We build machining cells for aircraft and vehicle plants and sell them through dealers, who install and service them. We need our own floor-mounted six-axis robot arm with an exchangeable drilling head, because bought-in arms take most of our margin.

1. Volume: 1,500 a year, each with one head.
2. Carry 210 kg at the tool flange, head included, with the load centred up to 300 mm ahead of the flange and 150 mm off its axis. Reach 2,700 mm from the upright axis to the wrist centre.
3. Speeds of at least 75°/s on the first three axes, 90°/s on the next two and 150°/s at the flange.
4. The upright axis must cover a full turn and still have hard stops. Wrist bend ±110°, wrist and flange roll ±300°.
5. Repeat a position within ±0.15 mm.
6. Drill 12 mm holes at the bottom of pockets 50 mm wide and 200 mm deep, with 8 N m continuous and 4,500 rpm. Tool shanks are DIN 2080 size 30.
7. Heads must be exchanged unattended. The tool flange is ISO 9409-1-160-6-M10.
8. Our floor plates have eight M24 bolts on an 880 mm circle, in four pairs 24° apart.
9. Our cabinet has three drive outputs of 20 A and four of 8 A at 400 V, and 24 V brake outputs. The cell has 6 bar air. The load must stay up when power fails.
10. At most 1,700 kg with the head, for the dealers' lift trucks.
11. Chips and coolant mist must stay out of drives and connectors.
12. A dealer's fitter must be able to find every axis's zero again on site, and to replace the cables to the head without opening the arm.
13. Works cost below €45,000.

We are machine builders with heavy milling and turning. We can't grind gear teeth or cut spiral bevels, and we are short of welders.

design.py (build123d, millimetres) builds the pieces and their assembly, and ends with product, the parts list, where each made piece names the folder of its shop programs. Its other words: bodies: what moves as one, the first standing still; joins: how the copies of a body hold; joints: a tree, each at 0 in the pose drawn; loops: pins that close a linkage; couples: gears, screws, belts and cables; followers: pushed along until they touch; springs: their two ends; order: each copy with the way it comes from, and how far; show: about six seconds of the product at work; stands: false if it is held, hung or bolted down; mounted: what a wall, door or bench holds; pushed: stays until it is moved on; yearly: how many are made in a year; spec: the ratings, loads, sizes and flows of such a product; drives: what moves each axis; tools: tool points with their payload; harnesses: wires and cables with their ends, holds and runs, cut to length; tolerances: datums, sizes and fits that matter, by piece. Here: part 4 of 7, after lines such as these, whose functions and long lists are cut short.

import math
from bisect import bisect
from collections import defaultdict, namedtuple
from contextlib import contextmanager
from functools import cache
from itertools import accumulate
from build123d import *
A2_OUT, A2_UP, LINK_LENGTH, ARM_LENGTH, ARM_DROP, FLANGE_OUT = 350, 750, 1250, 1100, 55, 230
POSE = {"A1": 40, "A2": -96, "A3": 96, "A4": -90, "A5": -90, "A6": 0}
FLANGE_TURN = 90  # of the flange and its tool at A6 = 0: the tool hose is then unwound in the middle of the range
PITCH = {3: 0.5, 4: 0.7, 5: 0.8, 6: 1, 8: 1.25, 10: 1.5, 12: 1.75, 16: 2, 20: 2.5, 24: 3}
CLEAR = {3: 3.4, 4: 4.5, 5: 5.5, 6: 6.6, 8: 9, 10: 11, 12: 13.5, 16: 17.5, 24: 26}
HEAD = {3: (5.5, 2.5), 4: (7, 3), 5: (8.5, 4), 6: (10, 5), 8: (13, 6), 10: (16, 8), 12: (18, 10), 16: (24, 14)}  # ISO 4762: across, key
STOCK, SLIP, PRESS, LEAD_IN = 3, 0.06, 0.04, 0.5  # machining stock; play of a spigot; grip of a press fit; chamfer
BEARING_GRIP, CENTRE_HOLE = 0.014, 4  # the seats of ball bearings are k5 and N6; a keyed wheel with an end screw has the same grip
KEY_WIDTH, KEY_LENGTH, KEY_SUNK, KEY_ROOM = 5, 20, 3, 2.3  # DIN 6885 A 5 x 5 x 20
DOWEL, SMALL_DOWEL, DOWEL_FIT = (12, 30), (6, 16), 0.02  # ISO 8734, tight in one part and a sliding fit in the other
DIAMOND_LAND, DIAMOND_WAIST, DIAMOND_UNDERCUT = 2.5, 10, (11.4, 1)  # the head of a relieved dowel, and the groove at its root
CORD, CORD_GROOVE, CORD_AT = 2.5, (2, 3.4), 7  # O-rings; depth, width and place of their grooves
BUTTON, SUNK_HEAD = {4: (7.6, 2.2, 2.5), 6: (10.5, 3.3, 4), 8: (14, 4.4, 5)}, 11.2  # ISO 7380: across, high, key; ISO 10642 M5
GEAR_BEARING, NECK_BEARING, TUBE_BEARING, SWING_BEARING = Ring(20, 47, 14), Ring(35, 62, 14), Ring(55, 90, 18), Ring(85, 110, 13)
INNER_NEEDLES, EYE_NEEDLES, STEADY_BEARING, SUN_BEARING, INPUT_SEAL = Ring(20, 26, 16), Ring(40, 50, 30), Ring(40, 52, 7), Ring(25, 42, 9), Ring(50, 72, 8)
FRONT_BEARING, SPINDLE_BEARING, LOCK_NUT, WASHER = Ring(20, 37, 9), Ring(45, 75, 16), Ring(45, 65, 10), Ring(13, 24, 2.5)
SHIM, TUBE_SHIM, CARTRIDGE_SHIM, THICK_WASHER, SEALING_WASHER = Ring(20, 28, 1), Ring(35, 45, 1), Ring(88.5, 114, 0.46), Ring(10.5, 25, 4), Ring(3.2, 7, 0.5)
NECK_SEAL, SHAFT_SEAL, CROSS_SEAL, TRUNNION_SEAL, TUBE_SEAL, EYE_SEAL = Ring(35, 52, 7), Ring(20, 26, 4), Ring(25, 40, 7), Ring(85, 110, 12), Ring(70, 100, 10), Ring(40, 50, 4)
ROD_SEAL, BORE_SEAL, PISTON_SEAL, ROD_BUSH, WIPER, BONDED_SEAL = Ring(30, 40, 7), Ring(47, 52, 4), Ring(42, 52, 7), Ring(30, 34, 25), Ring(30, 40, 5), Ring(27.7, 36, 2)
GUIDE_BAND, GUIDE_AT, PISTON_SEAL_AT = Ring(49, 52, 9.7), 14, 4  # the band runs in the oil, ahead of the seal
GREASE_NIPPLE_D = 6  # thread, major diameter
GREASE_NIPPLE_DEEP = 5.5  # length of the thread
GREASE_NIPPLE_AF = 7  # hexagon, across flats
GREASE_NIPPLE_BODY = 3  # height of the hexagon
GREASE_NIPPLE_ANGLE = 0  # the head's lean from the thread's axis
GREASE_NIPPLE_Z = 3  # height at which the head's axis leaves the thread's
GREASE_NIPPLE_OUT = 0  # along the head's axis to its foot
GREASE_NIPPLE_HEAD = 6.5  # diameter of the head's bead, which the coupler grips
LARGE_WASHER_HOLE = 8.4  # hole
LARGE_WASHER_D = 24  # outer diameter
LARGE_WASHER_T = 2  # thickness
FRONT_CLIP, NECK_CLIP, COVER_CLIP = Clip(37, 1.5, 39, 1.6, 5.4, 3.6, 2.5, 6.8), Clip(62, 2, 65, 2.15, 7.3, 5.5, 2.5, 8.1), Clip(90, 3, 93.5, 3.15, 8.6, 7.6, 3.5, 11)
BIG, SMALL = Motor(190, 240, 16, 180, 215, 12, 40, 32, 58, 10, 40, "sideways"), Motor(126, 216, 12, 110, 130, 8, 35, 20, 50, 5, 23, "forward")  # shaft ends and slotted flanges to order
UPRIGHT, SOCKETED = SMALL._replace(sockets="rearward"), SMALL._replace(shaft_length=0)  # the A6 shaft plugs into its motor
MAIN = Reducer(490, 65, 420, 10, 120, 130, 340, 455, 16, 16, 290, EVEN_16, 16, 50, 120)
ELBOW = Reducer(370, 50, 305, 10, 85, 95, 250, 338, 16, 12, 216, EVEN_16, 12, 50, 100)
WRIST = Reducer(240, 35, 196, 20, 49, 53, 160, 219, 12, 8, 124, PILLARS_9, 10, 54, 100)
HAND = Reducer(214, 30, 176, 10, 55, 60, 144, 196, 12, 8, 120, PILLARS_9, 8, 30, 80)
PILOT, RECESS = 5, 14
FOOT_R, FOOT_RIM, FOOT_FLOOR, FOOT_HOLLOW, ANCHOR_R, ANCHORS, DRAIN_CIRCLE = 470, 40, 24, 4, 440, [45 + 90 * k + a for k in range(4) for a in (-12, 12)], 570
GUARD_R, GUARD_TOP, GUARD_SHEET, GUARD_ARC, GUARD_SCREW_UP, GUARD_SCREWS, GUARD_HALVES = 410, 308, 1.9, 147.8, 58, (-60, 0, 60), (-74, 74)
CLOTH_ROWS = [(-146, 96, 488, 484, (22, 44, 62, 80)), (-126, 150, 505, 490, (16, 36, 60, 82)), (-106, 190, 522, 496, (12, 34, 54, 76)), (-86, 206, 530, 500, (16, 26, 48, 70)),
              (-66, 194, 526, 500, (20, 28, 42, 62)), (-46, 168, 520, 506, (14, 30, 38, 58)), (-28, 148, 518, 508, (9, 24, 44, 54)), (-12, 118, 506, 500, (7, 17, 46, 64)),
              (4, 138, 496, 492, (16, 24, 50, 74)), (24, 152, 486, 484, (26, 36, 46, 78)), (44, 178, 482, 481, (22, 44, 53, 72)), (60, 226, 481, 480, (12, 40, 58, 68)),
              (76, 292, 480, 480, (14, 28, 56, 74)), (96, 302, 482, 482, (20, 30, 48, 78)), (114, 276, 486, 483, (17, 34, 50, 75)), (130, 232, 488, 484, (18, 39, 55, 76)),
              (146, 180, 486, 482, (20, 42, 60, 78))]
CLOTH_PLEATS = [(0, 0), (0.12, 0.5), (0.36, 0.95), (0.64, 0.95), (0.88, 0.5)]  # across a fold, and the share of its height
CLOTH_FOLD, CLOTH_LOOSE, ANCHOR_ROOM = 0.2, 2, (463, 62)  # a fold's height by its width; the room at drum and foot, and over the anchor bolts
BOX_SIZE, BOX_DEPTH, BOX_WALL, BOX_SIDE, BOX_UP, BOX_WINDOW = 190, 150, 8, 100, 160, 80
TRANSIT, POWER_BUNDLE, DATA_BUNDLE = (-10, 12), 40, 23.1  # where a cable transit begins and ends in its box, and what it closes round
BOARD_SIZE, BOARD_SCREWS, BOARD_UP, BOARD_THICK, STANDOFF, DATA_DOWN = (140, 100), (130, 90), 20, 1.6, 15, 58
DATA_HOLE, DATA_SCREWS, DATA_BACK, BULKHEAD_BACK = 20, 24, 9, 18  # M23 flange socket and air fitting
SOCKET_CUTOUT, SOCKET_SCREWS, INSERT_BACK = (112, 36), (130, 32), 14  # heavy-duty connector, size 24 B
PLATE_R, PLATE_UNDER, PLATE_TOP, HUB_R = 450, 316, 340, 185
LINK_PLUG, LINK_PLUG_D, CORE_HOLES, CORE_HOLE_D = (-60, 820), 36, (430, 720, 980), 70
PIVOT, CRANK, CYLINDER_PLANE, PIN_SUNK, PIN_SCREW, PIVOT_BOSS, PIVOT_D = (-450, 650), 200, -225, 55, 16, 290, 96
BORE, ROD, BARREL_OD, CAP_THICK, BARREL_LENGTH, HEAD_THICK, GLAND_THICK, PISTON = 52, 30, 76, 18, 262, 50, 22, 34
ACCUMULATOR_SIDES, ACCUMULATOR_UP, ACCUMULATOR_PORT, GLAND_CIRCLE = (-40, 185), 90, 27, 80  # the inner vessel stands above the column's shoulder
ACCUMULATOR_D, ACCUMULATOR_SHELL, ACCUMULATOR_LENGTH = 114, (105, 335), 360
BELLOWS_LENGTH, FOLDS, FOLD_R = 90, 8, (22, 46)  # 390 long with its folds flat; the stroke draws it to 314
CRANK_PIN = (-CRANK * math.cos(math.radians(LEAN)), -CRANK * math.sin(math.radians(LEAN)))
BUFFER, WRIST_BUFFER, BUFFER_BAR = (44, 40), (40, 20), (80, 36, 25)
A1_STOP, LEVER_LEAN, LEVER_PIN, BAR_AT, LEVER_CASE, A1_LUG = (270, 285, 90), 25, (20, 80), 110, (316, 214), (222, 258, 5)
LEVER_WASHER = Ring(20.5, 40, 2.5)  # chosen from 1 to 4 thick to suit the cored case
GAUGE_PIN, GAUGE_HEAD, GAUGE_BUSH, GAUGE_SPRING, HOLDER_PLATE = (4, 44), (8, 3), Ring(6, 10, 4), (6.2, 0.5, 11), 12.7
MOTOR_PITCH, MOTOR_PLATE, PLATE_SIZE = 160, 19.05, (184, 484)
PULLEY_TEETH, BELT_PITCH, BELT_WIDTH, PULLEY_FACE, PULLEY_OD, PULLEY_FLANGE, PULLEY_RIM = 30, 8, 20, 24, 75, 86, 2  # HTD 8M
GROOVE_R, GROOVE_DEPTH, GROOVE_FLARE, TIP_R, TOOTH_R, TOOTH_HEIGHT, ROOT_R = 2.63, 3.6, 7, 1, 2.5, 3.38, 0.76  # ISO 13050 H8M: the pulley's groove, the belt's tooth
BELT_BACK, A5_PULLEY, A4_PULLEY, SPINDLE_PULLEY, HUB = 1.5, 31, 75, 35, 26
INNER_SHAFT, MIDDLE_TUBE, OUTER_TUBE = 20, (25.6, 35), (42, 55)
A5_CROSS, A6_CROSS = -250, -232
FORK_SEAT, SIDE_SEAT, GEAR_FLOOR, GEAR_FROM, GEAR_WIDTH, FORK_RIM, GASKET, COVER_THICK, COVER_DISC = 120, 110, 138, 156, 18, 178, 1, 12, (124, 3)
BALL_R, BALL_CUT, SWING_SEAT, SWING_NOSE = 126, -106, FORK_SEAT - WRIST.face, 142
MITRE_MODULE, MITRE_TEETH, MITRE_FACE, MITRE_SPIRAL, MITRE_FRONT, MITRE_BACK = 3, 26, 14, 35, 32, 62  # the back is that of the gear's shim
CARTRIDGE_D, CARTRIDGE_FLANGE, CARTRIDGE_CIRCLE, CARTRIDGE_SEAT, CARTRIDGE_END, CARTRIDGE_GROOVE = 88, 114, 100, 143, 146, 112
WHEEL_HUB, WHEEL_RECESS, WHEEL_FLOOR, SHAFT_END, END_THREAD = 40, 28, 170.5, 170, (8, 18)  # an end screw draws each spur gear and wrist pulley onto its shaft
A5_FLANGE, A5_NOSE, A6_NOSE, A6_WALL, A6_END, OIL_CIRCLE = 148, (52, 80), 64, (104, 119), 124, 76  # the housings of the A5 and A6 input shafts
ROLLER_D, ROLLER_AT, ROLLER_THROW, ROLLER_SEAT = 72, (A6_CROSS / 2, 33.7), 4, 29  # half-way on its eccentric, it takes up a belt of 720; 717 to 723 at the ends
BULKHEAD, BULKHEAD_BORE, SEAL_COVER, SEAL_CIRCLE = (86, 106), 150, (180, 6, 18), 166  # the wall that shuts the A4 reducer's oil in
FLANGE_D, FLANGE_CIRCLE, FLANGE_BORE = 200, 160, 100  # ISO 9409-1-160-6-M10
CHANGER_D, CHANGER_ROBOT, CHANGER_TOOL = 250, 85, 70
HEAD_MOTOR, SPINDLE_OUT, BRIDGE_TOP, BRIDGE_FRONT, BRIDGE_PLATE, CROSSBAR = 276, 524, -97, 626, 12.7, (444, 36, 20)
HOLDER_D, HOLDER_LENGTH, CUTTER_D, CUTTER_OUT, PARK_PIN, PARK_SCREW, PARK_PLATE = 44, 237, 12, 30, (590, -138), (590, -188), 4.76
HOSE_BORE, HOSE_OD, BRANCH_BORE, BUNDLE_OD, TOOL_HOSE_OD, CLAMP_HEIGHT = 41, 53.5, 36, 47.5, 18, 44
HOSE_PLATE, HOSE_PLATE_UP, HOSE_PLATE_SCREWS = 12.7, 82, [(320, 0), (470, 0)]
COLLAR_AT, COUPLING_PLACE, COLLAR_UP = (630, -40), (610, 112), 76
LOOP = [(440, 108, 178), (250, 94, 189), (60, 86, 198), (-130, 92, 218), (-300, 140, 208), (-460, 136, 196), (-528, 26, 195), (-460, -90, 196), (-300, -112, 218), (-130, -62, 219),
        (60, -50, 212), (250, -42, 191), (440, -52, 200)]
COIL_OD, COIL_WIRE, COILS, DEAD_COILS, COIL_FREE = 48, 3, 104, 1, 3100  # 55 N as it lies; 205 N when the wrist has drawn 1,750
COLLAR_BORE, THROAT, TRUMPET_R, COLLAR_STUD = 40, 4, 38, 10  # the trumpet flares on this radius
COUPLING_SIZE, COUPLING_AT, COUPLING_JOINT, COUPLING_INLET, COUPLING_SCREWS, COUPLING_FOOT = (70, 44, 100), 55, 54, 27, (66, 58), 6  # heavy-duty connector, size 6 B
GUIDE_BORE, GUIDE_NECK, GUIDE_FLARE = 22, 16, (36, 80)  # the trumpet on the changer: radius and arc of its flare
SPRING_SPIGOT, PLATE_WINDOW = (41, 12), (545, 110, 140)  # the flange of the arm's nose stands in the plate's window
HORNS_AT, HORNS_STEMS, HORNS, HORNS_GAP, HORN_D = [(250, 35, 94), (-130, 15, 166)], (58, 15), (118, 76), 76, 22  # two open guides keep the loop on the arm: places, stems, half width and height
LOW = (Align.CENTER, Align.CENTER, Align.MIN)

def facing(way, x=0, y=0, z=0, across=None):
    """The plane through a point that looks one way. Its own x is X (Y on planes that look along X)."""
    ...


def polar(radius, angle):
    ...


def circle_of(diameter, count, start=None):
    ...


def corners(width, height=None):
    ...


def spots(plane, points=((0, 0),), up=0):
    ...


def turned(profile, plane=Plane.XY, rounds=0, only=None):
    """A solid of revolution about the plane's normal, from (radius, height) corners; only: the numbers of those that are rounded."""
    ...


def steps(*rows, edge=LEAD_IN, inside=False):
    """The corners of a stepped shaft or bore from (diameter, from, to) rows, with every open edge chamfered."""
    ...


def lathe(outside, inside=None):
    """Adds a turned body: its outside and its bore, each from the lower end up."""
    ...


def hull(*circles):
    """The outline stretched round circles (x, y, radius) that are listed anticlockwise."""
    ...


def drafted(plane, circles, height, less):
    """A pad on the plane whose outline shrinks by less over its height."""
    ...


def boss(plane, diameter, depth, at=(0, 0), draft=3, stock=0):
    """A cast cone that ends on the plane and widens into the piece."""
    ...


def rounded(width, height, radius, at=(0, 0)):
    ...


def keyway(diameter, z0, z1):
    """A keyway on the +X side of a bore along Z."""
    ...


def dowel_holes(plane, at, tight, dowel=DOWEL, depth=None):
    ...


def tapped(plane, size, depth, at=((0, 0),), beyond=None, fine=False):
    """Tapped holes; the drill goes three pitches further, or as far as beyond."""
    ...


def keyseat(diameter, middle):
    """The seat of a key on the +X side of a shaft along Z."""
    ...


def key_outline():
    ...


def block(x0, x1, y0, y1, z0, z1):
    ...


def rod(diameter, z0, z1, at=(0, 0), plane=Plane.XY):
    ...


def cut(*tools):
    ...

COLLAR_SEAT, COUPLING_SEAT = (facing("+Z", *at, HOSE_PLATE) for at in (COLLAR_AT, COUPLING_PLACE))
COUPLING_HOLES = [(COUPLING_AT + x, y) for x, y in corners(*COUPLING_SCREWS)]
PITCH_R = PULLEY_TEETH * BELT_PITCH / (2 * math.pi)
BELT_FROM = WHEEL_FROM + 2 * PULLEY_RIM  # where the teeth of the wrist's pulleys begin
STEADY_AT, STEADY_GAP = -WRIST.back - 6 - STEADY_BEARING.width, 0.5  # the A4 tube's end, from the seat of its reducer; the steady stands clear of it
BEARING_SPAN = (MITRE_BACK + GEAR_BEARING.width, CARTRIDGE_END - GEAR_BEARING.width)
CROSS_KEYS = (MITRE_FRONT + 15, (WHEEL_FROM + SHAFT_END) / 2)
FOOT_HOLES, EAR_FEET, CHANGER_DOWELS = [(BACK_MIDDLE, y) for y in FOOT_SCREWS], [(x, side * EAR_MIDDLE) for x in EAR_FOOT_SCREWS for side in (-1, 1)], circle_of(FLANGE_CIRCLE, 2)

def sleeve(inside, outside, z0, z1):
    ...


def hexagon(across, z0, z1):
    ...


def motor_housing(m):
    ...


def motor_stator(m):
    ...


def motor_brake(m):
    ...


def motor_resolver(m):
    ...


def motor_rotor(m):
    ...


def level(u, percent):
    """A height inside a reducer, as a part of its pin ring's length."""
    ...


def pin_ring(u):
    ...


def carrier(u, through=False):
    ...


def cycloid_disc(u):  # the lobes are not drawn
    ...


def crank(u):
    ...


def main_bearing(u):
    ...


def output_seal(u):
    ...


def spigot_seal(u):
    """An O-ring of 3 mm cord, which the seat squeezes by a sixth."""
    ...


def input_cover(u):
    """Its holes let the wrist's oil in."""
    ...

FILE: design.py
@cache
def make_a4_input_shaft():
    floor, sun, end = STEADY_AT + STEADY_GAP + STEADY_BEARING.width, level(WRIST, 15), WRIST.face + PILOT - 1
    with BuildPart() as shaft:
        lathe(steps((TUBE_SEAL.bore, STEADY_AT - HUB, floor + 4), (WRIST.shaft, floor + 4, sun), (INPUT_SEAL.bore, sun, end)),
              steps((OUTER_TUBE[1] - PRESS, STEADY_AT - HUB, STEADY_AT), (STEADY_BEARING.od - BEARING_GRIP, STEADY_AT, floor), (STEADY_BEARING.od - 3, floor, floor + 1),
                    (OUTER_TUBE[0], floor + 1, end), inside=True))
        keyway(OUTER_TUBE[1], STEADY_AT - HUB, STEADY_AT)
    return shaft.part


@cache
def make_a5_input_shaft():
    sun = SWING_SEAT + level(WRIST, 14)
    with BuildPart() as shaft:
        lathe(steps((WRIST.shaft, SWING_SEAT - WRIST.back, sun), (30, sun, A5_NOSE[1]), (SUN_BEARING.bore, A5_NOSE[1], BEARING_SPAN[1]), (GEAR_BEARING.bore, BEARING_SPAN[1], SHAFT_END)))
        keyseat(GEAR_BEARING.bore, CROSS_KEYS[1])
        tapped(facing("+Z", z=SHAFT_END), *END_THREAD)
    return shaft.part


@cache
def make_a6_input_shaft():
    with BuildPart() as shaft:
        lathe(steps((GEAR_BEARING.bore, MITRE_FRONT, BEARING_SPAN[0]), (SUN_BEARING.bore, BEARING_SPAN[0], A6_END), (HAND.shaft, A6_END, SWING_NOSE + level(HAND, 14))))
        keyseat(GEAR_BEARING.bore, CROSS_KEYS[0])
    return shaft.part


def inner_ring(b):
    """With its balls; the bore grips a shaft of its nominal size."""
    pitch, ball = (b.bore + b.od) / 4, 0.14 * (b.od - b.bore)
    with BuildPart() as ring:
        add(sleeve(b.bore - BEARING_GRIP, b.bore + 0.32 * (b.od - b.bore), 0, b.width))
        with Locations((0, 0, b.width / 2)), PolarLocations(pitch, round(1.8 * pitch / ball), 10):
            Sphere(ball)
    return ring.part


def outer_ring(b):
    """With its seals, and the track of the balls."""
    with BuildPart() as ring:
        add([sleeve(b.od - 0.32 * (b.od - b.bore), b.od, 0, b.width), sleeve(b.bore + 0.32 * (b.od - b.bore) + 0.6, b.od, 0.5, b.width - 0.5)])
        with Locations((0, 0, b.width / 2)):
            Torus((b.bore + b.od) / 4, 0.14 * (b.od - b.bore) + 0.1, mode=Mode.SUBTRACT)
    return ring.part


def needles(b):
    return sleeve(b.bore + PRESS, b.od, 0, b.width)


def lip_seal(b, z=0, side=1):
    """Its back lies at z."""
    r, out, w = b.bore / 2, b.od / 2, b.width
    wall = min(1.5, 0.3 * (out - r))
    lip = [(r + wall, 0), (out, 0), (out, w), (out - wall, w), (out - wall, 2), (r + wall + 1, 2), (r + wall + 0.5, w - 0.5), (r - 0.6, w - 1.5), (r, w - 3)]
    return turned([(radius, z + side * height) for radius, height in lip])


def o_ring(seat):
    """In its groove, which begins at z = 0; the bore squeezes it by a fifth."""
    with BuildPart() as ring:
        with Locations((0, 0, CORD_GROOVE[1] / 2)):
            Torus((seat + CORD) / 2 - CORD_GROOVE[0], CORD / 2)
    return ring.part


def dowel(diameter, length):
    with BuildPart() as pin:
        lathe(steps((diameter, 0, length)))
    return pin.part


def belt_way(centres, roller=None):
    """A belt's pitch line as (length, degrees turned), from the top of the pulley at the origin; roller: where one bends the upper strand inward."""
    if not roller:
        return [(math.pi * PITCH_R, 180), (centres, 0)] * 2
    back, reach = ROLLER_D / 2 + BELT_BACK, math.hypot(centres / 2, roller)
    dip = math.degrees(math.asin((PITCH_R + back) / reach) - math.asin(roller / reach))
    wrap, strand = (math.radians(180 + dip) * PITCH_R, 180 + dip), (math.sqrt(reach ** 2 - (PITCH_R + back) ** 2), 0)
    return [(math.pi * PITCH_R, 180), (centres, 0), wrap, strand, (math.radians(2 * dip) * back, -2 * dip), strand, (math.radians(dip) * PITCH_R, dip)]


def belt_teeth(way):
    return round(sum(length for length, _ in way) / BELT_PITCH)


def along_belt(way, run):
    """The frame that far along the pitch line: x out of the loop, y onward."""
    place = Pos(0, PITCH_R) * Rot(0, 0, 90)
    for length, turn in way:
        part, run = max(min(run, length), 0), run - length
        radius = turn and length / math.radians(turn)
        place *= Pos(-radius) * Rot(0, 0, turn * part / length) * Pos(radius) if turn else Pos(0, part)
    return place


def belt(way):
    """HTD 8M."""
    root = PULLEY_OD / 2 - PITCH_R
    with BuildSketch() as tooth:
        with Locations((root - TOOTH_HEIGHT + TOOTH_R, 0)):
            Circle(TOOTH_R)
        with Locations((root, 0)):
            Rectangle(2, BELT_PITCH, align=(Align.MIN, Align.CENTER))
        fillet([v for v in tooth.vertices() if 1 < abs(v.Y) < TOOTH_R], ROOT_R)
    flank, places, inside, back = tooth.edges().filter_by(GeomType.CIRCLE), [along_belt(way, k * BELT_PITCH) for k in range(belt_teeth(way))], [], []
    foot = flank.vertices().sort_by(Axis.Y)[-1]
    for place, onward in zip(places, places[1:] + places[:1]):
        inside += [*(place * edge for edge in flank), Edge.make_line((place * Pos(foot.X, foot.Y)).position, (onward * Pos(foot.X, -foot.Y)).position)]
    for (length, turn), end in zip(way, accumulate(length for length, _ in way)):
        first, middle, final = ((along_belt(way, end - part * length) * Pos(BELT_BACK)).position for part in (1, 0.5, 0))
        back.append(Edge.make_three_point_arc(first, middle, final) if turn else Edge.make_line(first, final))
    with BuildPart() as loop:
        extrude(Pos(0, 0, -BELT_WIDTH / 2) * Face(Wire(back), [Wire(inside)]), BELT_WIDTH, dir=(0, 0, 1))
    return loop.part


BELT_WAYS = {"Arm belt": belt_way(MOTOR_PITCH), "Wrist belt": belt_way(-A6_CROSS, ROLLER_AT[1]), "Head belt": belt_way(SPINDLE_OUT - HEAD_MOTOR)}


@cache
def make_arm_belt():
    return belt(BELT_WAYS["Arm belt"])


@cache
def make_wrist_belt():
    return belt(BELT_WAYS["Wrist belt"])


@cache
def make_roller_hub():
    """It is turned about its screw by the hexagon until the belt has 350 N a strand, and the screw clamps it there."""
    start = BELT_FROM - GEAR_FLOOR
    with BuildPart() as hub:
        lathe(steps((40, 0, start + 1), (35, start + 1, ROLLER_SEAT + 2), (40, ROLLER_SEAT + 2, ROLLER_SEAT + 4)))
        add(hexagon(32, ROLLER_SEAT + 4, ROLLER_SEAT + 10))
        cut(rod(CLEAR[10], 0, ROLLER_SEAT, (ROLLER_THROW, 0)), rod(HEAD[10][0] + 2, ROLLER_SEAT, ROLLER_SEAT + 10, (ROLLER_THROW, 0)))
    return hub.part


@cache
def make_belt_roller():  # its balls are not drawn
    start, end = BELT_FROM - GEAR_FLOOR, BELT_FROM - GEAR_FLOOR + PULLEY_FACE
    with BuildPart() as roller:
        lathe(steps((ROLLER_D, start, end)), steps((ROLLER_D - 6, start, start + 1 + SLIP), (35 + SLIP, start + 1 + SLIP, ROLLER_SEAT + 2 - SLIP), (ROLLER_D - 6, ROLLER_SEAT + 2 - SLIP, end), inside=True))
    return roller.part


@cache
def make_head_belt():
    return belt(BELT_WAYS["Head belt"])


@cache
def make_key():
    with BuildPart() as key:
        extrude(facing("+X", across="+Z") * key_outline(), KEY_WIDTH, dir=(1, 0, 0))
    return key.part


@cache
def make_accumulator():
    (start, end), r = ACCUMULATOR_SHELL, ACCUMULATOR_D / 2
    with BuildPart() as vessel:
        add(turned([(0, start), (r, start), (r, end), (0, end)], rounds=44))
        add([rod(ACCUMULATOR_PORT, -14, 0), hexagon(41, 0, 24), rod(36, 24, start + 4), hexagon(50, start - 16, start + 2)])  # adapter, oil valve and its nut
        add([hexagon(32, end - 2, end + 8), rod(24, end, ACCUMULATOR_LENGTH)])  # gas valve under its cap
        cut(rod(14, -14, start + 20), turned([(0, start + 8), (r - 8, start + 8), (r - 8, start + 90), (0, start + 90)], rounds=36))
    return vessel.part


@cache
def make_pressure_gauge():
    with BuildPart() as gauge:
        add([rod(16, -12, 0), hexagon(22, 0, 16), turned([(0, 16), (31.5, 16), (31.5, 44), (0, 44)], rounds=3)])
    return gauge.part


@cache
def make_bellows():  # drawn shut: its small end is clamped to the rod and goes with it
    folds = [(FOLD_R[k % 2], 13 + (BELLOWS_LENGTH - 17) * k / (2 * FOLDS)) for k in range(1, 2 * FOLDS + 1)]
    return turned([(27.2, 0), (31, 0), (31, 13), *folds, (FOLD_R[0], BELLOWS_LENGTH), (ROD / 2 + 0.2, BELLOWS_LENGTH), (ROD / 2 + 0.2, BELLOWS_LENGTH - 3), *((r - 6, z) for r, z in folds[::-1]), (25, 13), (27.2, 10.5)])


def buffer(diameter, length, screw):
    with BuildPart() as cushion:
        add([rod(screw, -screw - 2, 0), boss(facing("+Z", z=length), diameter - 4, length, draft=math.degrees(math.atan2(2, length)))])
    return cushion.part


@cache
def make_buffer():
    return buffer(*BUFFER, 10)


@cache
def make_wrist_buffer():
    return buffer(*WRIST_BUFFER, 8)


@cache
def make_buffer_bar():
    with BuildPart() as cushion:
        add([rod(8, -10, 0), drafted(Plane.XY, rounded(*BUFFER_BAR[:2], 4), BUFFER_BAR[2], 2)])
    return cushion.part


def hose_clamp(hose, width=32):
    with BuildPart() as clamp:
        with BuildSketch(Plane.YZ):
            add(hull((0, CLAMP_HEIGHT, hose / 2 + 8), (-13, 3, 3), (13, 3, 3)))
            with Locations((0, CLAMP_HEIGHT)):
                RectangleRounded(min(hose + 30, 81), 16, 3)
                Circle(hose / 2, mode=Mode.SUBTRACT)
        extrude(amount=width / 2, both=True)
        add(rod(12, -14, 0))
    return clamp.part


@cache
def make_hose_clamp():
    return hose_clamp(HOSE_OD)


@cache
def make_cable_clamp():
    return hose_clamp(BUNDLE_OD)


def cloth_section(angle, top, reach, hem, creases):
    """Five folds, from the drum down over the foot to the floor."""
    inside, belly, plane = GUARD_R - 6, 0.3 * top, Plane.XZ.rotated((0, 0, angle))
    drape = Edge.make_bezier((inside, top + 4), (reach - 30, top), (reach + 12, belly + 0.35 * top), (reach + 6, belly), (hem - 5, -6))
    ends = [drape @ (share / 100) for share in (0, *creases, 100)]
    folds = [a + (b - a) * along + Vector(a.Y - b.Y, b.X - a.X) * rise * CLOTH_FOLD * min(1, 45 / (b - a).length) for a, b in zip(ends, ends[1:]) for along, rise in CLOTH_PLEATS]
    return plane * Wire.make_polygon([*folds, ends[-1], (inside, -6)])


@cache
def make_foot_cloth():  # gathered lengthwise and laid round the foot; its layers are drawn as one body
    (bolts_r, bolts_top), drum = ANCHOR_ROOM, GUARD_R + GUARD_SHEET + CLOTH_LOOSE
    with BuildPart() as cloth:
        add(Solid.make_loft([cloth_section(*row) for row in CLOTH_ROWS]))
        cut(turned([(0, -20), (600, -20), (600, 0), (FOOT_R + CLOTH_LOOSE, 0), (FOOT_R + CLOTH_LOOSE, FOOT_RIM), (bolts_r, FOOT_RIM), (bolts_r - 12, bolts_top), (drum, bolts_top + 6),
                    (drum, PLATE_TOP), (0, PLATE_TOP)]))
    return cloth.part


@cache
def make_sliding_collar():
    """The spring sits in its back, and the hose leaves its trumpet toward the wrist."""
    r, seat = COLLAR_BORE / 2, COIL_OD / 2 + 1
    with BuildPart() as collar:
        with BuildSketch(Plane.XZ.shift_origin((0, 0, COLLAR_UP))):
            with BuildLine():
                bell = CenterArc((THROAT, r + TRUMPET_R), TRUMPET_R, -90, 90)
                rim = TangentArc(bell @ 1, bell @ 1 - Vector(14, 0), tangent=bell % 1)
                Polyline(rim @ 1, (THROAT, seat + 9), (-8, seat + 6), (-8, seat), (0, seat), (0, r), bell @ 0)
            make_face()
        revolve(axis=Axis((0, 0, COLLAR_UP), (1, 0, 0)))
        add([turned([(0, -12), (6, -12), (6, 0), (16, 0), (16, 6), (11, 12), (11, COLLAR_UP - r - 14), (0, COLLAR_UP - r - 14)], facing("+Z", COLLAR_STUD))])
    return collar.part


@cache
def make_hose_coupling():
    """A surface-mounted housing for the robot's cables, with the tool hose's hood latched on it. The hood's gland carries the spring's seat."""
    (length, width, high), middle, (spigot, reach) = COUPLING_SIZE, facing("+Z", COUPLING_AT), SPRING_SPIGOT
    inlet, outlet, wall = facing("-X", z=COUPLING_INLET), facing("-X", z=COLLAR_UP), length / 2 - COUPLING_AT
    with BuildPart() as coupling:
        add(drafted(middle, rounded(COUPLING_SCREWS[0] + 14, COUPLING_SCREWS[1] + 14, 7), COUPLING_FOOT, 0))
        add(drafted(middle, rounded(length, width, 6), COUPLING_JOINT, 0))
        add(drafted(middle.offset(COUPLING_JOINT - 3), rounded(length + 4, width + 4, 8), 6, 0))
        add(drafted(middle.offset(COUPLING_JOINT), rounded(length, width, 6), high - COUPLING_JOINT, 2))
        for side in (-1, 1):  # the cheeks of its locking lever
            cheek = facing("+Y", COUPLING_AT, side * (width / 2 + 1), COUPLING_JOINT)
            extrude(cheek * hull((0, -12, 6), (22, 4, 4), (0, 16, 7)), 2.5, both=True)
        for gland in (inlet, outlet):
            add([gland.location * hexagon(32, wall - 2, wall + 10), rod(28, wall, 0, plane=gland)])
        add([rod(COIL_OD + 8, -5, 0, plane=outlet), rod(spigot, 0, reach, plane=outlet)])
        cut(*(rod(CLEAR[5], 0, COUPLING_FOOT, at) for at in COUPLING_HOLES))
    return coupling.part


def loop_line():
    """The middle of the reserve, from the coupling to the sliding collar."""
    first, last = (seat.origin + Vector(0, 0, HOSE_PLATE_UP + COLLAR_UP) for seat in (COUPLING_SEAT, COLLAR_SEAT))
    lead = Vector(SPRING_SPIGOT[1] + 8, 0, 0)
    with BuildLine() as line:
        Line(first, first - lead)
        Spline(first - lead, *LOOP, last - lead, tangents=((-1, 0, 0), (1, 0, 0)))
        Line(last - lead, last)
    return Wire(line.edges())


def loop_guide(low):
    """Its horns curl in, so that the loop can't climb out; the spring is laid in between their tips."""
    half, high, tip = HORNS[0], low + HORNS[1], HORNS_GAP / 2
    with BuildPart() as guide:
        with BuildLine(Plane.YZ) as bow:
            FilletPolyline((-tip, high), (-half, high), (-half, low), (half, low), (half, high), (tip, high), radius=HORNS[1] / 2 - 2)
        with BuildSketch(facing("-Y", 0, -tip, high)):
            Circle(HORN_D / 2)
        sweep(path=bow.line)
        fillet([face.edge() for face in guide.faces().filter_by(Plane.XZ)], HORN_D / 2 - 2)
        add(turned([(0, -14), (6, -14), (6, 0), (16, 0), (16, 2), (8, 3.5), (8, low), (0, low)]))
    return guide.part


@cache
def make_loop_guide():
    return loop_guide(HORNS_STEMS[0])


@cache
def make_tail_guide():
    return loop_guide(HORNS_STEMS[1])


@cache
def make_loop_spring():
    """It is wound round the whole reserve, and its end coils are closed. Each turn is drawn as four arcs, and the round wire with eight sides"""
    line, close, first, r = loop_line(), COIL_WIRE + 0.4, COIL_WIRE / 2 + 0.05, (COIL_OD - COIL_WIRE) / 2
    pitch = (line.length - 2 * first - 2 * DEAD_COILS * close) / COILS
    flanks = []  # where the wire passes left and right of the hose, and its heading there
    for k in range(2 * (COILS + 2 * DEAD_COILS) + 1):
        live = min(max(k / 2 - DEAD_COILS, 0), COILS)
        share = (first + live * pitch + (k / 2 - live) * close) / line.length
        onward = line % share
        side = onward.cross(Vector(0, 0, (-1) ** k)).normalized()
        flanks.append((line @ share + side * r, (side.cross(onward) * 2 * math.pi * r + onward * (pitch if 0 < live < COILS else close)).normalized()))
    coil = []
    for (start, heading), (end, arrival) in zip(flanks, flanks[1:]):
        span, spread = end - start, 2 - 2 * heading.dot(arrival)
        lean = span.dot(heading + arrival)
        reach = (math.sqrt(lean ** 2 + spread * span.length ** 2) - lean) / spread
        rise = Edge.make_tangent_arc(start, heading, (start + end + (heading - arrival) * reach) / 2)
        coil += [rise, Edge.make_tangent_arc(rise @ 1, rise % 1, end)]
    with BuildPart() as spring:
        with BuildSketch(Plane(flanks[0][0], z_dir=flanks[0][1])):
            RegularPolygon(COIL_WIRE / 2, 8)
        sweep(path=Wire(coil), clean=False)
    return spring.part


@cache
def make_hose_guide():
    """The tool hose leaves the changer through this trumpet, which limits its bend."""
    r, (flare, arc), neck = GUIDE_BORE / 2, GUIDE_FLARE, GUIDE_NECK / 2
    with BuildPart() as guide:
        with BuildSketch(Plane.XZ.shift_origin((0, 0, CLAMP_HEIGHT))):
            with BuildLine():
                bell = CenterArc((neck, r + flare), flare, -90, arc)
                rim = TangentArc(bell @ 1, bell @ 1 + Vector(*polar(8, arc + 90)), tangent=bell % 1)
                Polyline(rim @ 1, (neck, r + 8), (-neck, r + 8), (-neck, r), bell @ 0)
            make_face()
        revolve(axis=Axis((0, 0, CLAMP_HEIGHT), (1, 0, 0)))
        add([drafted(Plane.XY, rounded(GUIDE_NECK - 1, 28, 3), CLAMP_HEIGHT - r - 2, 1), rod(12, -14, 0)])
    return guide.part


@cache
def make_small_clamp():
    return hose_clamp(TOOL_HOSE_OD, GUIDE_NECK)


def cap_plug(hole, rim, grip=1.2, depth=10):
    r = (hole + grip) / 2
    return turned([(0, 0), (r - 3, 0), (r - 3, -depth), (r - 1, -depth), (r, 2 - depth), (r, 0), (rim / 2, 0), (rim / 2 - 1, 2), (0, 2.5)])


@cache
def make_core_plug():
    return cap_plug(CORE_HOLE_D, CORE_HOLE_D + 10)


@cache
def make_link_plug():
    return cap_plug(LINK_PLUG_D - 4, LINK_PLUG_D + 4)


@cache
def make_end_cap():
    return cap_plug(MAIN.shaft, MAIN.shaft + 10, 0.9)


@cache
def make_front_cap():
    return cap_plug(FRONT_BEARING.od, FRONT_BEARING.od + 4, 0.9, 7)


@cache
def make_flange_cap():
    return cap_plug(HAND.shaft, HAND.shaft + 6, 0.9, 7)


@cache
def make_oil_plug():  # the thread's taper is not drawn
    with BuildPart() as plug:
        lathe(steps((10, -8, 0), edge=0.6))
        cut(hexagon(5, -4, 0))
    return plug.part


@cache
def make_bursting_plug():
    with BuildPart() as plug:
        add([rod(16, -12, 0), hexagon(22, 0, 16)])
        cut(rod(6, -12, 6), rod(6, 6.5, 13), rod(4, -13, 13, plane=facing("+Y", z=10)))  # the disc lies between the inlet and the side vents
    return plug.part


@cache
def make_fill_coupling():
    with BuildPart() as coupling:
        add([rod(16, -12, 0), hexagon(22, 0, 8), rod(19, 8, 36)])
    return coupling.part


@cache
def make_guide_band():
    return sleeve(GUIDE_BAND.bore, GUIDE_BAND.od - SLIP, 0.1, GUIDE_BAND.width - 0.1)


@cache
def make_earth_stud():
    with BuildPart() as earth:
        add([rod(8, -10, 24), hexagon(13, 1, 7.5), rod(16, 7.5, 11), hexagon(13, 11, 17.5)])
    return earth.part

def transit(bundle):
    """Its halves close round the cables; it has a hole for each, drawn as one"""
    (start, end), r = TRANSIT, BOX_WINDOW / 2 + 1.3
    return turned([(bundle / 2, start), (r - 2, start), (r, start + 3), (r, BOX_WALL), (r + 6, BOX_WALL), (r + 6, end), (bundle / 2, end)], rounds=3, only=(0, 6))


@cache
def make_power_transit():
    return transit(POWER_BUNDLE)


@cache
def make_data_transit():
    return transit(DATA_BUNDLE)


@cache
def make_motor_socket():
    with BuildPart() as socket:
        add([drafted(Plane.XY, rounded(SOCKET_SCREWS[0] + 11, 46, 4), 5, 0), drafted(Plane.XY, rounded(SOCKET_CUTOUT[0] + 6, 44, 4), 29, 0)])
        cut(drafted(Plane.XY, rounded(SOCKET_CUTOUT[0] - 4, 34, 2), 29, 0), *(rod(CLEAR[4], 0, 5, at) for at in corners(*SOCKET_SCREWS)))
    return socket.part


@cache
def make_socket_insert():
    with BuildPart() as insert:
        add(drafted(facing("+Z", z=-INSERT_BACK), rounded(SOCKET_CUTOUT[0] - 4, 34, 2), INSERT_BACK + 22, 0))
    return insert.part


@cache
def make_data_socket():
    with BuildPart() as socket:
        add([drafted(Plane.XY, rounded(DATA_SCREWS + 8, DATA_SCREWS + 8, 3), 3, 0), rod(23, 0, 22), rod(DATA_HOLE - 0.4, -8, 0)])
        cut(rod(17, -8, 22), *(rod(CLEAR[3], 0, 3, at) for at in corners(DATA_SCREWS)))
    return socket.part


@cache
def make_data_insert():
    return turned([(0, -DATA_BACK), (8.5, -DATA_BACK), (8.5, 10), (0, 10)])


@cache
def make_air_bulkhead():
    with BuildPart() as fitting:
        add([rod(14, -BULKHEAD_BACK, 16), hexagon(17, 0, 6)])
        cut(rod(4, -BULKHEAD_BACK, 16))
    return fitting.part


@cache
def make_bulkhead_nut():
    with BuildPart() as nut:
        add(hexagon(17, 0, 5))
        cut(rod(14, 0, 5))
    return nut.part


@cache
def make_standoff():
    with BuildPart() as standoff:
        add(hexagon(5.5, 0, STANDOFF))
        cut(rod(3, 0, STANDOFF))
    return standoff.part


# Along a changer half, z runs out from the flange and y points up; the air module is on -x.
AIR_FACE, AIR_SHIFT, AIR_PORTS = -168, 16, [(-32 + 13 * k, 24 + 22 * (k % 2)) for k in range(14)]
# The electric modules stand in pairs, face to face, on a ledge of each half: middle, width and top of each kind
MODULES, LEDGE_TOP, MODULE_NECK, MODULE_THICK, MODULE_GAP = {"Power": (-102, 62, 112), "Signal": (-32, 48, 90), "Bus": (80, 74, 98)}, 154, 36, 62, 3
MODULE_SOCKET, SOCKET_DOWN, SOCKET_THREAD = (26, 18), 24, (20, 10)  # M23 receptacles, their place under the lid, and the thread that holds them
MODULE_PORTS = {"Power": ("side", "front"), "Signal": ("front",), "Bus": ("side",)}
MODULE_SCREWS, MODULE_FLOOR, LEDGE_THREAD = [(0, -12), (0, 12)], 23, 16  # two M6 in deep counterbores hold each module
# The robot's half begins with a round adapter, on which the tool hose winds. On its far side a cranked bracket, which stands clear of the tool's half and the head,
# carries the hose's trumpet, clamp and socket
ADAPTER, INLET_PAD, INLET_AT, BRACKET_HALF = 20, 142, 202, 39
BRACKET = [(115, 50), (125, 50), (INLET_PAD, 82), (INLET_PAD, 132), (162, 140), (162, INLET_AT), (210, INLET_AT), (210, INLET_AT + 16), (153, INLET_AT + 16), (153, 152), (127, 152), (127, 84), (115, 84)]
CHANGER_INLET = facing("-Z", INLET_PAD + CLAMP_HEIGHT, 0, INLET_AT, "+Y")
CHANGER_GUIDE, CHANGER_CLAMP = (facing("+X", INLET_PAD, 0, z, "-Z") for z in (100, 118))
FLUID_PORTS = [facing("-X", -140, y, z) for y, z in ((-84, 26), (-114, 46), (-144, 26))]


def changer_half(thick, ports, back=0):
    """back: where its body begins; on the robot's half it stands clear of the fork."""
    add([drafted(facing("+Z", z=back), rounded(CHANGER_D, CHANGER_D, 70), thick - back, 0), block(AIR_FACE, -100, -48, LEDGE_TOP - 2, back + 2, thick - 2),
         block(-136, 120, 90, LEDGE_TOP, back + 1, thick - 1)])
    cut(*(rod(12, -14, 0, plane=facing("-X", AIR_FACE, y, z + ports)) for y, z in AIR_PORTS))


def socket_seat(kind, face):
    _, width, top = MODULES[kind]
    up = top - 8 - SOCKET_DOWN
    return facing("-X", -width / 2, 0, up) if face == "side" else facing("-Y", 0, -MODULE_THICK / 2, up)


def module(kind):
    """A contact housing on a narrow foot, with a screwed lid."""
    _, width, top = MODULES[kind]
    lid = facing("+Z", z=top - 8)
    with BuildPart() as housing:
        add([drafted(Plane.XY, rounded(width - 4, MODULE_THICK - 4, 4), 6, 0), drafted(Plane.XY, rounded(width - 22, MODULE_THICK - 18, 5), MODULE_NECK + 1, 0)])
        with BuildSketch(facing("+Z", z=MODULE_NECK)):
            RectangleRounded(width, MODULE_THICK, 8)
        extrude(amount=top - 8 - MODULE_NECK)
        chamfer(housing.faces().filter_by(Plane.XY).filter_by_position(Axis.Z, MODULE_NECK - 0.1, MODULE_NECK + 0.1)[0].outer_wire().edges(), 5)
        add(drafted(lid, rounded(width - 3, MODULE_THICK - 3, 7), 6, 2))
        add([rod(7, 0, 8, at, lid) for at in corners(width - 18, MODULE_THICK - 18)])
        cut(*(rod(d, floor, top, at) for d, floor in ((CLEAR[6], 0), (11, MODULE_FLOOR)) for at in MODULE_SCREWS))
        cut(*(rod(SOCKET_THREAD[0], -SOCKET_THREAD[1] - 1, 0, plane=socket_seat(kind, face)) for face in MODULE_PORTS[kind]))
    return housing.part


@cache
def make_power_module():
    return module("Power")


@cache
def make_signal_module():
    return module("Signal")


@cache
def make_bus_module():
    return module("Bus")


@cache
def make_module_socket():
    d, length = MODULE_SOCKET
    with BuildPart() as socket:
        add(rod(SOCKET_THREAD[0], -SOCKET_THREAD[1], 0))
        add([drafted(Plane.XY, rounded(d + 2, d + 2, 3), 3, 0), turned([(0, 3), (d / 2 - 3, 3), (d / 2 - 3, 8), (d / 2 - 1, 8), (d / 2 - 1, length - 1), (d / 2 - 2, length), (0, length)])])
    return socket.part


def module_seat(kind, side):
    """In the frame of the robot's half; side -1 is the robot's module, 1 the tool's."""
    return facing("+Y", MODULES[kind][0], LEDGE_TOP, CHANGER_ROBOT + side * (MODULE_THICK / 2 + MODULE_GAP))


def ledge_holes(side):
    """The mouths of the modules' threads, in the frame of their own half."""
    return [Pos(0, 0, -CHANGER_ROBOT * (side > 0)) * mouth for kind in MODULES for mouth in spots(module_seat(kind, side), MODULE_SCREWS)]


def module_port(kind, side, face):
    return Plane(module_seat(kind, side).location * socket_seat(kind, face).location)


CHANGER_OUTLETS = [module_port(kind, 1, "front") for kind in ("Power", "Signal")]
SPARE_PORTS = {side: [module_port(kind, side, "side") for kind in ("Power", "Bus")] for side in (-1, 1)}  # capped


@cache
def make_changer_robot_half():
    with BuildPart() as half:
        changer_half(CHANGER_ROBOT, AIR_SHIFT, ADAPTER)
        add(rod(FLANGE_D, 0, ADAPTER))
        add([rod(FLANGE_BORE - SLIP, -6, 0), rod(10 - SLIP, -9, 0, (FLANGE_CIRCLE / 2, 0)), rod(110, CHANGER_ROBOT, CHANGER_ROBOT + 36)])  # spigot, dowel, ball lock
        with BuildSketch(Plane.XZ):
            Polygon(*BRACKET, align=None)
        extrude(amount=BRACKET_HALF, both=True)
        cut(*(rod(12, -15, 0, plane=seat) for seat in (CHANGER_GUIDE, CHANGER_CLAMP)), *(mouth * rod(6, -LEDGE_THREAD, 0) for mouth in ledge_holes(-1)))
        for at in circle_of(FLANGE_CIRCLE, 6):
            cut(rod(CLEAR[10], 0, CHANGER_ROBOT, at), rod(18, CHANGER_ROBOT - 20, CHANGER_ROBOT, at))
    return half.part


@cache
def make_changer_tool_half():
    with BuildPart() as half:
        changer_half(CHANGER_TOOL, 0)
        add([block(-140, -70, -164, -60, 8, CHANGER_TOOL - 4), drafted(facing("-Y", 10, -110, CHANGER_TOOL / 2), rounded(150, CHANGER_TOOL - 8, 8), 132, 3)])  # fluid module, and the hollow parking block under the half
        cut(block(-55, 75, -232, -132, 12, CHANGER_TOOL - 12))
        cut(*(rod(16, -14, 0, plane=port) for port in FLUID_PORTS), *(mouth * rod(6, -LEDGE_THREAD, 0) for mouth in ledge_holes(1)))
        cut(rod(110, 0, 38), *(rod(10, CHANGER_TOOL - 20, CHANGER_TOOL, at) for at in circle_of(FLANGE_CIRCLE, 4)))
        dowel_holes(facing("+Z", z=CHANGER_TOOL, across="+Y"), CHANGER_DOWELS, False)
    return half.part


@cache
def make_air_couplings():
    with BuildPart() as couplings:
        for y, z in AIR_PORTS:
            add(turned([(4, -10), (6, -10), (6, 0), (8.5, 0), (8.5, 6), (4, 6)], facing("-X", AIR_FACE, y, z)))
    return couplings.part


@cache
def make_fluid_coupling():
    """A self-sealing nipple on the changer's lower module; this head leaves the three of them spare."""
    with BuildPart() as nipple:
        add([turned([(0, -10), (8, -10), (8, 0), (10, 0), (10, 16), (7, 19), (7, 28), (4, 28), (4, 24), (0, 24)]), hexagon(24, 0, 9)])
    return nipple.part


@cache
def cap_screw(size, length):
    with BuildPart() as screw:
        add([rod(size, -length, 0), turned([(0, 0), (HEAD[size][0] / 2, 0), (HEAD[size][0] / 2, 0.9 * size), (HEAD[size][0] / 2 - 0.1 * size, size), (0, size)])])
        cut(hexagon(HEAD[size][1], 0.45 * size, size))
    return screw.part


@cache
def button_screw(size, length):
    across, high, key = BUTTON[size]
    with BuildPart() as screw:
        add(turned([(0, -length), (size / 2, -length), (size / 2, 0), (across / 2, 0), (across / 2, 0.15 * high), (0.45 * across, 0.42 * high), (0.22 * across, high), (0, high)]))
        cut(hexagon(key, 0.36 * high, high))
    return screw.part


def sunk_screw(length):
    with BuildPart() as screw:
        add(turned([(0, -length), (2.5, -length), (2.5, 2.5 - SUNK_HEAD / 2), (SUNK_HEAD / 2, 0), (0, 0)]))
        cut(hexagon(3, -2, 0))
    return screw.part


def set_screw(size, length):
    with BuildPart() as screw:
        lathe(steps((size, -length, 0), edge=PITCH[size]))
        cut(hexagon(size / 2, -0.6 * size, 0))
    return screw.part


@cache
def make_pin_screw():
    return set_screw(10, PIN_SCREW)


@cache
def make_main_motor():
    return motor_housing(BIG)


@cache
def make_main_stator():
    return motor_stator(BIG)


@cache
def make_main_rotor():
    return motor_rotor(BIG)


@cache
def make_main_brake():
    return motor_brake(BIG)


@cache
def make_main_resolver():
    return motor_resolver(BIG)


@cache
def make_wrist_motor():
    return motor_housing(SMALL)


@cache
def make_spindle_motor():
    return motor_housing(UPRIGHT)


@cache
def make_wrist_stator():
    return motor_stator(SMALL)


@cache
def make_wrist_rotor():
    return motor_rotor(SMALL)


@cache
def make_socket_rotor():
    return motor_rotor(SOCKETED)


@cache
def make_wrist_brake():
    return motor_brake(SMALL)


@cache
def make_wrist_resolver():
    return motor_resolver(SMALL)


@cache
def make_main_pin_ring():
    return pin_ring(MAIN)


@cache
def make_main_carrier():
    return carrier(MAIN)


@cache
def make_main_disc():
    return cycloid_disc(MAIN)


@cache
def make_main_crank():
    return crank(MAIN)


@cache
def make_main_angular_bearing():
    return main_bearing(MAIN)


@cache
def make_main_output_seal():
    return output_seal(MAIN)


@cache
def make_elbow_pin_ring():
    return pin_ring(ELBOW)


@cache
def make_elbow_carrier():
    return carrier(ELBOW)


@cache
def make_elbow_disc():
    return cycloid_disc(ELBOW)


@cache
def make_elbow_crank():
    return crank(ELBOW)


@cache
def make_elbow_angular_bearing():
    return main_bearing(ELBOW)


@cache
def make_elbow_output_seal():
    return output_seal(ELBOW)


@cache
def make_wrist_pin_ring():
    return pin_ring(WRIST)


@cache
def make_wrist_carrier():
    return carrier(WRIST)


@cache
def make_wrist_disc():
    return cycloid_disc(WRIST)


@cache
def make_wrist_crank():
    return crank(WRIST)


@cache
def make_wrist_angular_bearing():
    return main_bearing(WRIST)


@cache
def make_wrist_output_seal():
    return output_seal(WRIST)


@cache
def make_hand_pin_ring():
    return pin_ring(HAND)


@cache
def make_hand_carrier():
    return carrier(HAND)


@cache
def make_hand_disc():
    return cycloid_disc(HAND)


@cache
def make_hand_crank():
    return crank(HAND)


@cache
def make_hand_angular_bearing():
    return main_bearing(HAND)


@cache
def make_hand_output_seal():
    return output_seal(HAND)


@cache
def make_wrist_input_cover():
    return input_cover(WRIST)


@cache
def make_main_spigot_seal():
    return spigot_seal(MAIN)


@cache
def make_elbow_spigot_seal():
    return spigot_seal(ELBOW)


@cache
def make_wrist_spigot_seal():
    return spigot_seal(WRIST)


@cache
def make_hand_spigot_seal():
    return spigot_seal(HAND)


@cache
def make_hand_input_cover():
    return input_cover(HAND)


@cache
def make_a4_carrier():
    return carrier(WRIST, through=True)


@cache
def make_gear_bearing_inner():
    return inner_ring(GEAR_BEARING)


@cache
def make_gear_bearing_outer():
    return outer_ring(GEAR_BEARING)


@cache
def make_neck_bearing_inner():
    return inner_ring(NECK_BEARING)


@cache
def make_neck_bearing_outer():
    return outer_ring(NECK_BEARING)


@cache
def make_tube_bearing_inner():
    return inner_ring(TUBE_BEARING)


@cache
def make_tube_bearing_outer():
    return outer_ring(TUBE_BEARING)


@cache
def make_swing_bearing_inner():
    return inner_ring(SWING_BEARING)


@cache
def make_swing_bearing_outer():
    return outer_ring(SWING_BEARING)


@cache
def make_front_bearing_inner():
    return inner_ring(FRONT_BEARING)


@cache
def make_front_bearing_outer():
    return outer_ring(FRONT_BEARING)


@cache
def make_spindle_bearing_inner():
    return inner_ring(SPINDLE_BEARING)


@cache
def make_spindle_bearing_outer():
    return outer_ring(SPINDLE_BEARING)


@cache
def make_steady_bearing_inner():
    return inner_ring(STEADY_BEARING)


@cache
def make_steady_bearing_outer():
    return outer_ring(STEADY_BEARING)


@cache
def make_sun_bearing_inner():
    return inner_ring(SUN_BEARING)


@cache
def make_sun_bearing_outer():
    return outer_ring(SUN_BEARING)


@cache
def make_inner_needles():
    return needles(INNER_NEEDLES)


@cache
def make_eye_needles():
    return needles(EYE_NEEDLES)


@cache
def make_input_seal():
    return lip_seal(INPUT_SEAL)


@cache
def make_neck_seal():
    return lip_seal(NECK_SEAL)


@cache
def make_rod_seal():
    return lip_seal(ROD_SEAL)


@cache
def make_bore_seal():
    return sleeve(BORE_SEAL.bore, BORE_SEAL.od + 0.8, 0.55, BORE_SEAL.width - 0.55)


@cache
def make_piston_seal():
    return sleeve(PISTON_SEAL.bore, PISTON_SEAL.od + 1.4, 0.6, PISTON_SEAL.width - 0.6)


@cache
def make_wiper():
    return lip_seal(WIPER)


@cache
def make_rod_bush():
    return needles(ROD_BUSH)


@cache
def make_bonded_seal():
    return sleeve(BONDED_SEAL.bore, BONDED_SEAL.od, 0, BONDED_SEAL.width)


@cache
def make_shaft_seal():
    return lip_seal(SHAFT_SEAL)


@cache
def make_cross_seal():
    return lip_seal(CROSS_SEAL)


@cache
def make_trunnion_seal():
    return lip_seal(TRUNNION_SEAL)


@cache
def make_tube_seal():
    return lip_seal(TUBE_SEAL)


@cache
def make_eye_seal():
    return lip_seal(EYE_SEAL)


@cache
def make_cartridge_o_ring():
    return o_ring(CARTRIDGE_D)


@cache
def make_neck_o_ring():
    return o_ring(WRIST.pilot)


@cache
def make_cover_o_ring():
    return o_ring(BULKHEAD_BORE)


def circlip(c):
    outer = c.groove / 2  # it presses on the groove's floor
    reach, across = outer - c.lug + c.hole, c.gap / 2 + c.hole  # a plier hole from the middle of the ring, and of the gap
    turn = math.asin(across / reach)
    with BuildPart() as ring:
        with BuildSketch() as flat:
            Circle(outer + c.back)
            with Locations((0, -0.2 * c.back)):
                Circle(outer - 0.8 * c.back, mode=Mode.SUBTRACT)  # off centre: the ring thins towards its lugs
            with Locations(Location((0, 0, 0), (0, 0, math.degrees(turn)))):
                with Locations((-c.gap / 4, -outer)):
                    Rectangle(2 * c.hole + c.gap / 2, 2 * c.lug)
            mirror(about=Plane.YZ)
            Circle(outer, mode=Mode.INTERSECT)
            Rectangle(c.gap, 2 * outer, align=(Align.CENTER, Align.MAX), mode=Mode.SUBTRACT)
            fillet(flat.vertices(), 0.2 * c.back)
            with Locations(*[(side * across, -reach * math.cos(turn)) for side in (-1, 1)]):
                Circle(c.hole / 2, mode=Mode.SUBTRACT)  # for the pliers
        extrude(amount=c.thick)
    return ring.part


@cache
def make_bore_circlip():
    return circlip(FRONT_CLIP)


@cache
def make_neck_circlip():
    return circlip(NECK_CLIP)


@cache
def make_cover_circlip():
    return circlip(COVER_CLIP)


@cache
def make_shim_ring():
    return sleeve(SHIM.bore + SLIP, SHIM.od, 0, SHIM.width)


@cache
def make_tube_shim():
    return sleeve(TUBE_SHIM.bore + SLIP, TUBE_SHIM.od, 0, TUBE_SHIM.width)


@cache
def make_thick_washer():
    return sleeve(THICK_WASHER.bore, THICK_WASHER.od, 0, THICK_WASHER.width)


@cache
def make_sealing_washer():
    return sleeve(SEALING_WASHER.bore, SEALING_WASHER.od, 0, SEALING_WASHER.width)


@cache
def make_end_washer():
    with BuildPart() as washer:
        Cylinder(LARGE_WASHER_D / 2, LARGE_WASHER_T, align=(Align.CENTER, Align.CENTER, Align.MIN))
        fillet(washer.edges().filter_by(GeomType.CIRCLE).sort_by(Axis.Z)[-1], 0.2 * LARGE_WASHER_T)  # the punch rolls one edge over
        Hole(LARGE_WASHER_HOLE / 2)
    return washer.part


@cache
def make_dowel():
    return dowel(*DOWEL)


@cache
def make_diamond_pin():
    (diameter, length), (neck, width) = DOWEL, DIAMOND_UNDERCUT
    head, root = diameter - SLIP, length / 2
    land = (DIAMOND_LAND / 2, math.sqrt(head ** 2 - DIAMOND_LAND ** 2) / 2)
    with BuildPart() as pin:
        lathe(steps((diameter, 0, root), (neck, root, root + width), (head, root + width, length)))
        with BuildSketch(Plane.XY.offset(length)):  # four flats relieve the head
            Polygon((DIAMOND_WAIST / 2, 0), (diameter, 0), (diameter, diameter), (land[0], diameter), land, align=None)
            mirror(about=Plane.XZ)
            mirror(about=Plane.YZ)
        extrude(amount=root - length, mode=Mode.SUBTRACT)
    return pin.part


@cache
def make_small_dowel():
    return dowel(*SMALL_DOWEL)


@cache
def make_lever_washer():
    return sleeve(LEVER_WASHER.bore, LEVER_WASHER.od, 0, LEVER_WASHER.width)


@cache
def make_lever_pin():
    return dowel(*LEVER_PIN)


@cache
def make_washer():
    return sleeve(WASHER.bore, WASHER.od, 0, WASHER.width)


@cache
def make_gauge_bush():
    return sleeve(GAUGE_BUSH.bore, GAUGE_BUSH.od, 0, GAUGE_BUSH.width)


@cache
def make_gauge_pin():
    (across, length), (head, high) = GAUGE_PIN, GAUGE_HEAD
    return turned([(0, high - length), (across / 2, high - length + across / 2), (across / 2, 0), (head / 2, 0), (head / 2, high), (0, high)])


@cache
def make_lock_nut():
    with BuildPart() as nut:
        add(sleeve(LOCK_NUT.bore, LOCK_NUT.od, 0, LOCK_NUT.width))
        with PolarLocations(LOCK_NUT.od / 2, 4):
            Box(5, 6, LOCK_NUT.width, align=LOW, mode=Mode.SUBTRACT)
    return nut.part


@cache
def make_grease_nipple():
    lean = math.radians(GREASE_NIPPLE_ANGLE)
    along = (math.sin(lean), 0, math.cos(lean))
    with BuildPart() as nipple:
        Cylinder(GREASE_NIPPLE_D / 2, GREASE_NIPPLE_DEEP, align=(Align.CENTER, Align.CENTER, Align.MAX))
        chamfer(nipple.edges().group_by(Axis.Z)[0], 0.6)
        with BuildSketch():
            RegularPolygon(GREASE_NIPPLE_AF / 2, 6, major_radius=False, rotation=30)  # a flat faces +x
        extrude(amount=GREASE_NIPPLE_BODY)
        with BuildSketch(Plane(origin=(0, 0, GREASE_NIPPLE_Z), x_dir=(along[2], 0, -along[0]), z_dir=(0, -1, 0))):  # half the head
            f = GREASE_NIPPLE_OUT
            Polygon((0, 0), (3, 0), (3, f), (2.45, f + 1.4), (2.45, f + 2.8), (GREASE_NIPPLE_HEAD / 2, f + 3.8), (GREASE_NIPPLE_HEAD / 2, f + 4.9), (1.6, f + 7.5), (0, f + 7.5), align=None)
        revolve(axis=Axis((0, 0, GREASE_NIPPLE_Z), along))
        with Locations(Plane(origin=(0, 0, GREASE_NIPPLE_Z), x_dir=(along[2], 0, -along[0]), z_dir=along).offset(GREASE_NIPPLE_OUT + 7.5)):
            Cylinder(1, 1, mode=Mode.SUBTRACT)
            with Locations((0, 0, -0.9)):
                Sphere(0.9)  # the ball that closes it
        with Locations((0, 0, -GREASE_NIPPLE_DEEP)):
            Cylinder(1.25, GREASE_NIPPLE_DEEP + GREASE_NIPPLE_Z, align=(Align.CENTER, Align.CENTER, Align.MIN), mode=Mode.SUBTRACT)
    return nipple.part


@cache
def make_breather():
    with BuildPart() as breather:
        add([rod(10, -8, 0), hexagon(13, 0, 4), boss(facing("+Z", z=14), 8, 10, draft=10)])
    return breather.part


@cache
def make_cutter():
    with BuildPart() as cutter:
        add(turned([(0, -CUTTER_OUT), (CUTTER_D / 2, 4 - CUTTER_OUT), (CUTTER_D / 2, 34), (0, 34)]))
        cut(*(Rot(0, 0, turn) * block(0.8, CUTTER_D, 0.8, CUTTER_D, -CUTTER_OUT, -4) for turn in (0, 180)))
    return cutter.part


def make_button_screw_m4x6():
    return button_screw(4, 6)


def make_button_screw_m6x12():
    return button_screw(6, 12)


def make_button_screw_m6x20():
    return button_screw(6, 20)


def make_button_screw_m8x16():
    return button_screw(8, 16)


def make_countersunk_screw_m5x16():
    return sunk_screw(16)


def make_screw_m3x8():
    return cap_screw(3, 8)


@cache
def make_screw_m3x10():
    return cap_screw(3, 10)


def make_screw_m4x10():
    return cap_screw(4, 10)


def make_screw_m5x14():
    return cap_screw(5, 14)


def make_screw_m6x16():
    return cap_screw(6, 16)


def make_screw_m6x20():
    return cap_screw(6, 20)


def make_screw_m6x25():
    return cap_screw(6, 25)


def make_screw_m6x35():
    return cap_screw(6, 35)


def make_screw_m8x20():
    return cap_screw(8, 20)


def make_screw_m8x25():
    return cap_screw(8, 25)


def make_screw_m8x30():
    return cap_screw(8, 30)


def make_screw_m8x35():
    return cap_screw(8, 35)


def make_screw_m8x40():
    return cap_screw(8, 40)


def make_screw_m10x25():
    return cap_screw(10, 25)


def make_screw_m10x30():
    return cap_screw(10, 30)


def make_screw_m10x40():
    return cap_screw(10, 40)


def make_screw_m10x45():
    return cap_screw(10, 45)


def make_screw_m10x80():
    return cap_screw(10, 80)


def make_screw_m12x30():
    return cap_screw(12, 30)


def make_screw_m12x35():
    return cap_screw(12, 35)


def make_screw_m12x50():
    return cap_screw(12, 50)


def make_screw_m12x60():
    return cap_screw(12, 60)


def make_screw_m12x240():
    return cap_screw(12, 240)


def make_screw_m16x50():
    return cap_screw(16, 50)


def make_screw_m16x60():
    return cap_screw(16, 60)


def make_screw_m16x70():
    return cap_screw(16, 70)


def make_screw_m16x100():
    return cap_screw(16, 100)


COLUMN = Rot(0, 0, -90)
BASE = COLUMN * Rot(0, 0, POSE["A1"])
LINK = COLUMN * Pos(A2_OUT, 0, A2_UP) * Rot(0, POSE["A2"] + 90, 0)
ARM = LINK * Pos(0, 0, LINK_LENGTH) * Rot(0, POSE["A3"] - 90, 0)
FORK = ARM * Pos(ARM_LENGTH, 0, -ARM_DROP) * Rot(POSE["A4"], 0, 0)
SWING = FORK * Rot(0, POSE["A5"], 0)
TOOL = SWING * Pos(FLANGE_OUT, 0, 0) * Rot(FLANGE_TURN + POSE["A6"], 0, 0)
PULL = (LINK * Pos(CRANK_PIN[0], CYLINDER_PLANE, CRANK_PIN[1])).position - (COLUMN * Pos(PIVOT[0], CYLINDER_PLANE, PIVOT[1])).position
CYLINDER = Plane((COLUMN * Pos(PIVOT[0], CYLINDER_PLANE, PIVOT[1])).position, (1, 0, 0), PULL).location
OVER, QUARTER = Rot(180, 0, 0), Rot(0, 0, 90)


def point(frame, x=0, y=0, z=0):
    return [round(v, 4) for v in (frame * Pos(x, y, z)).position]
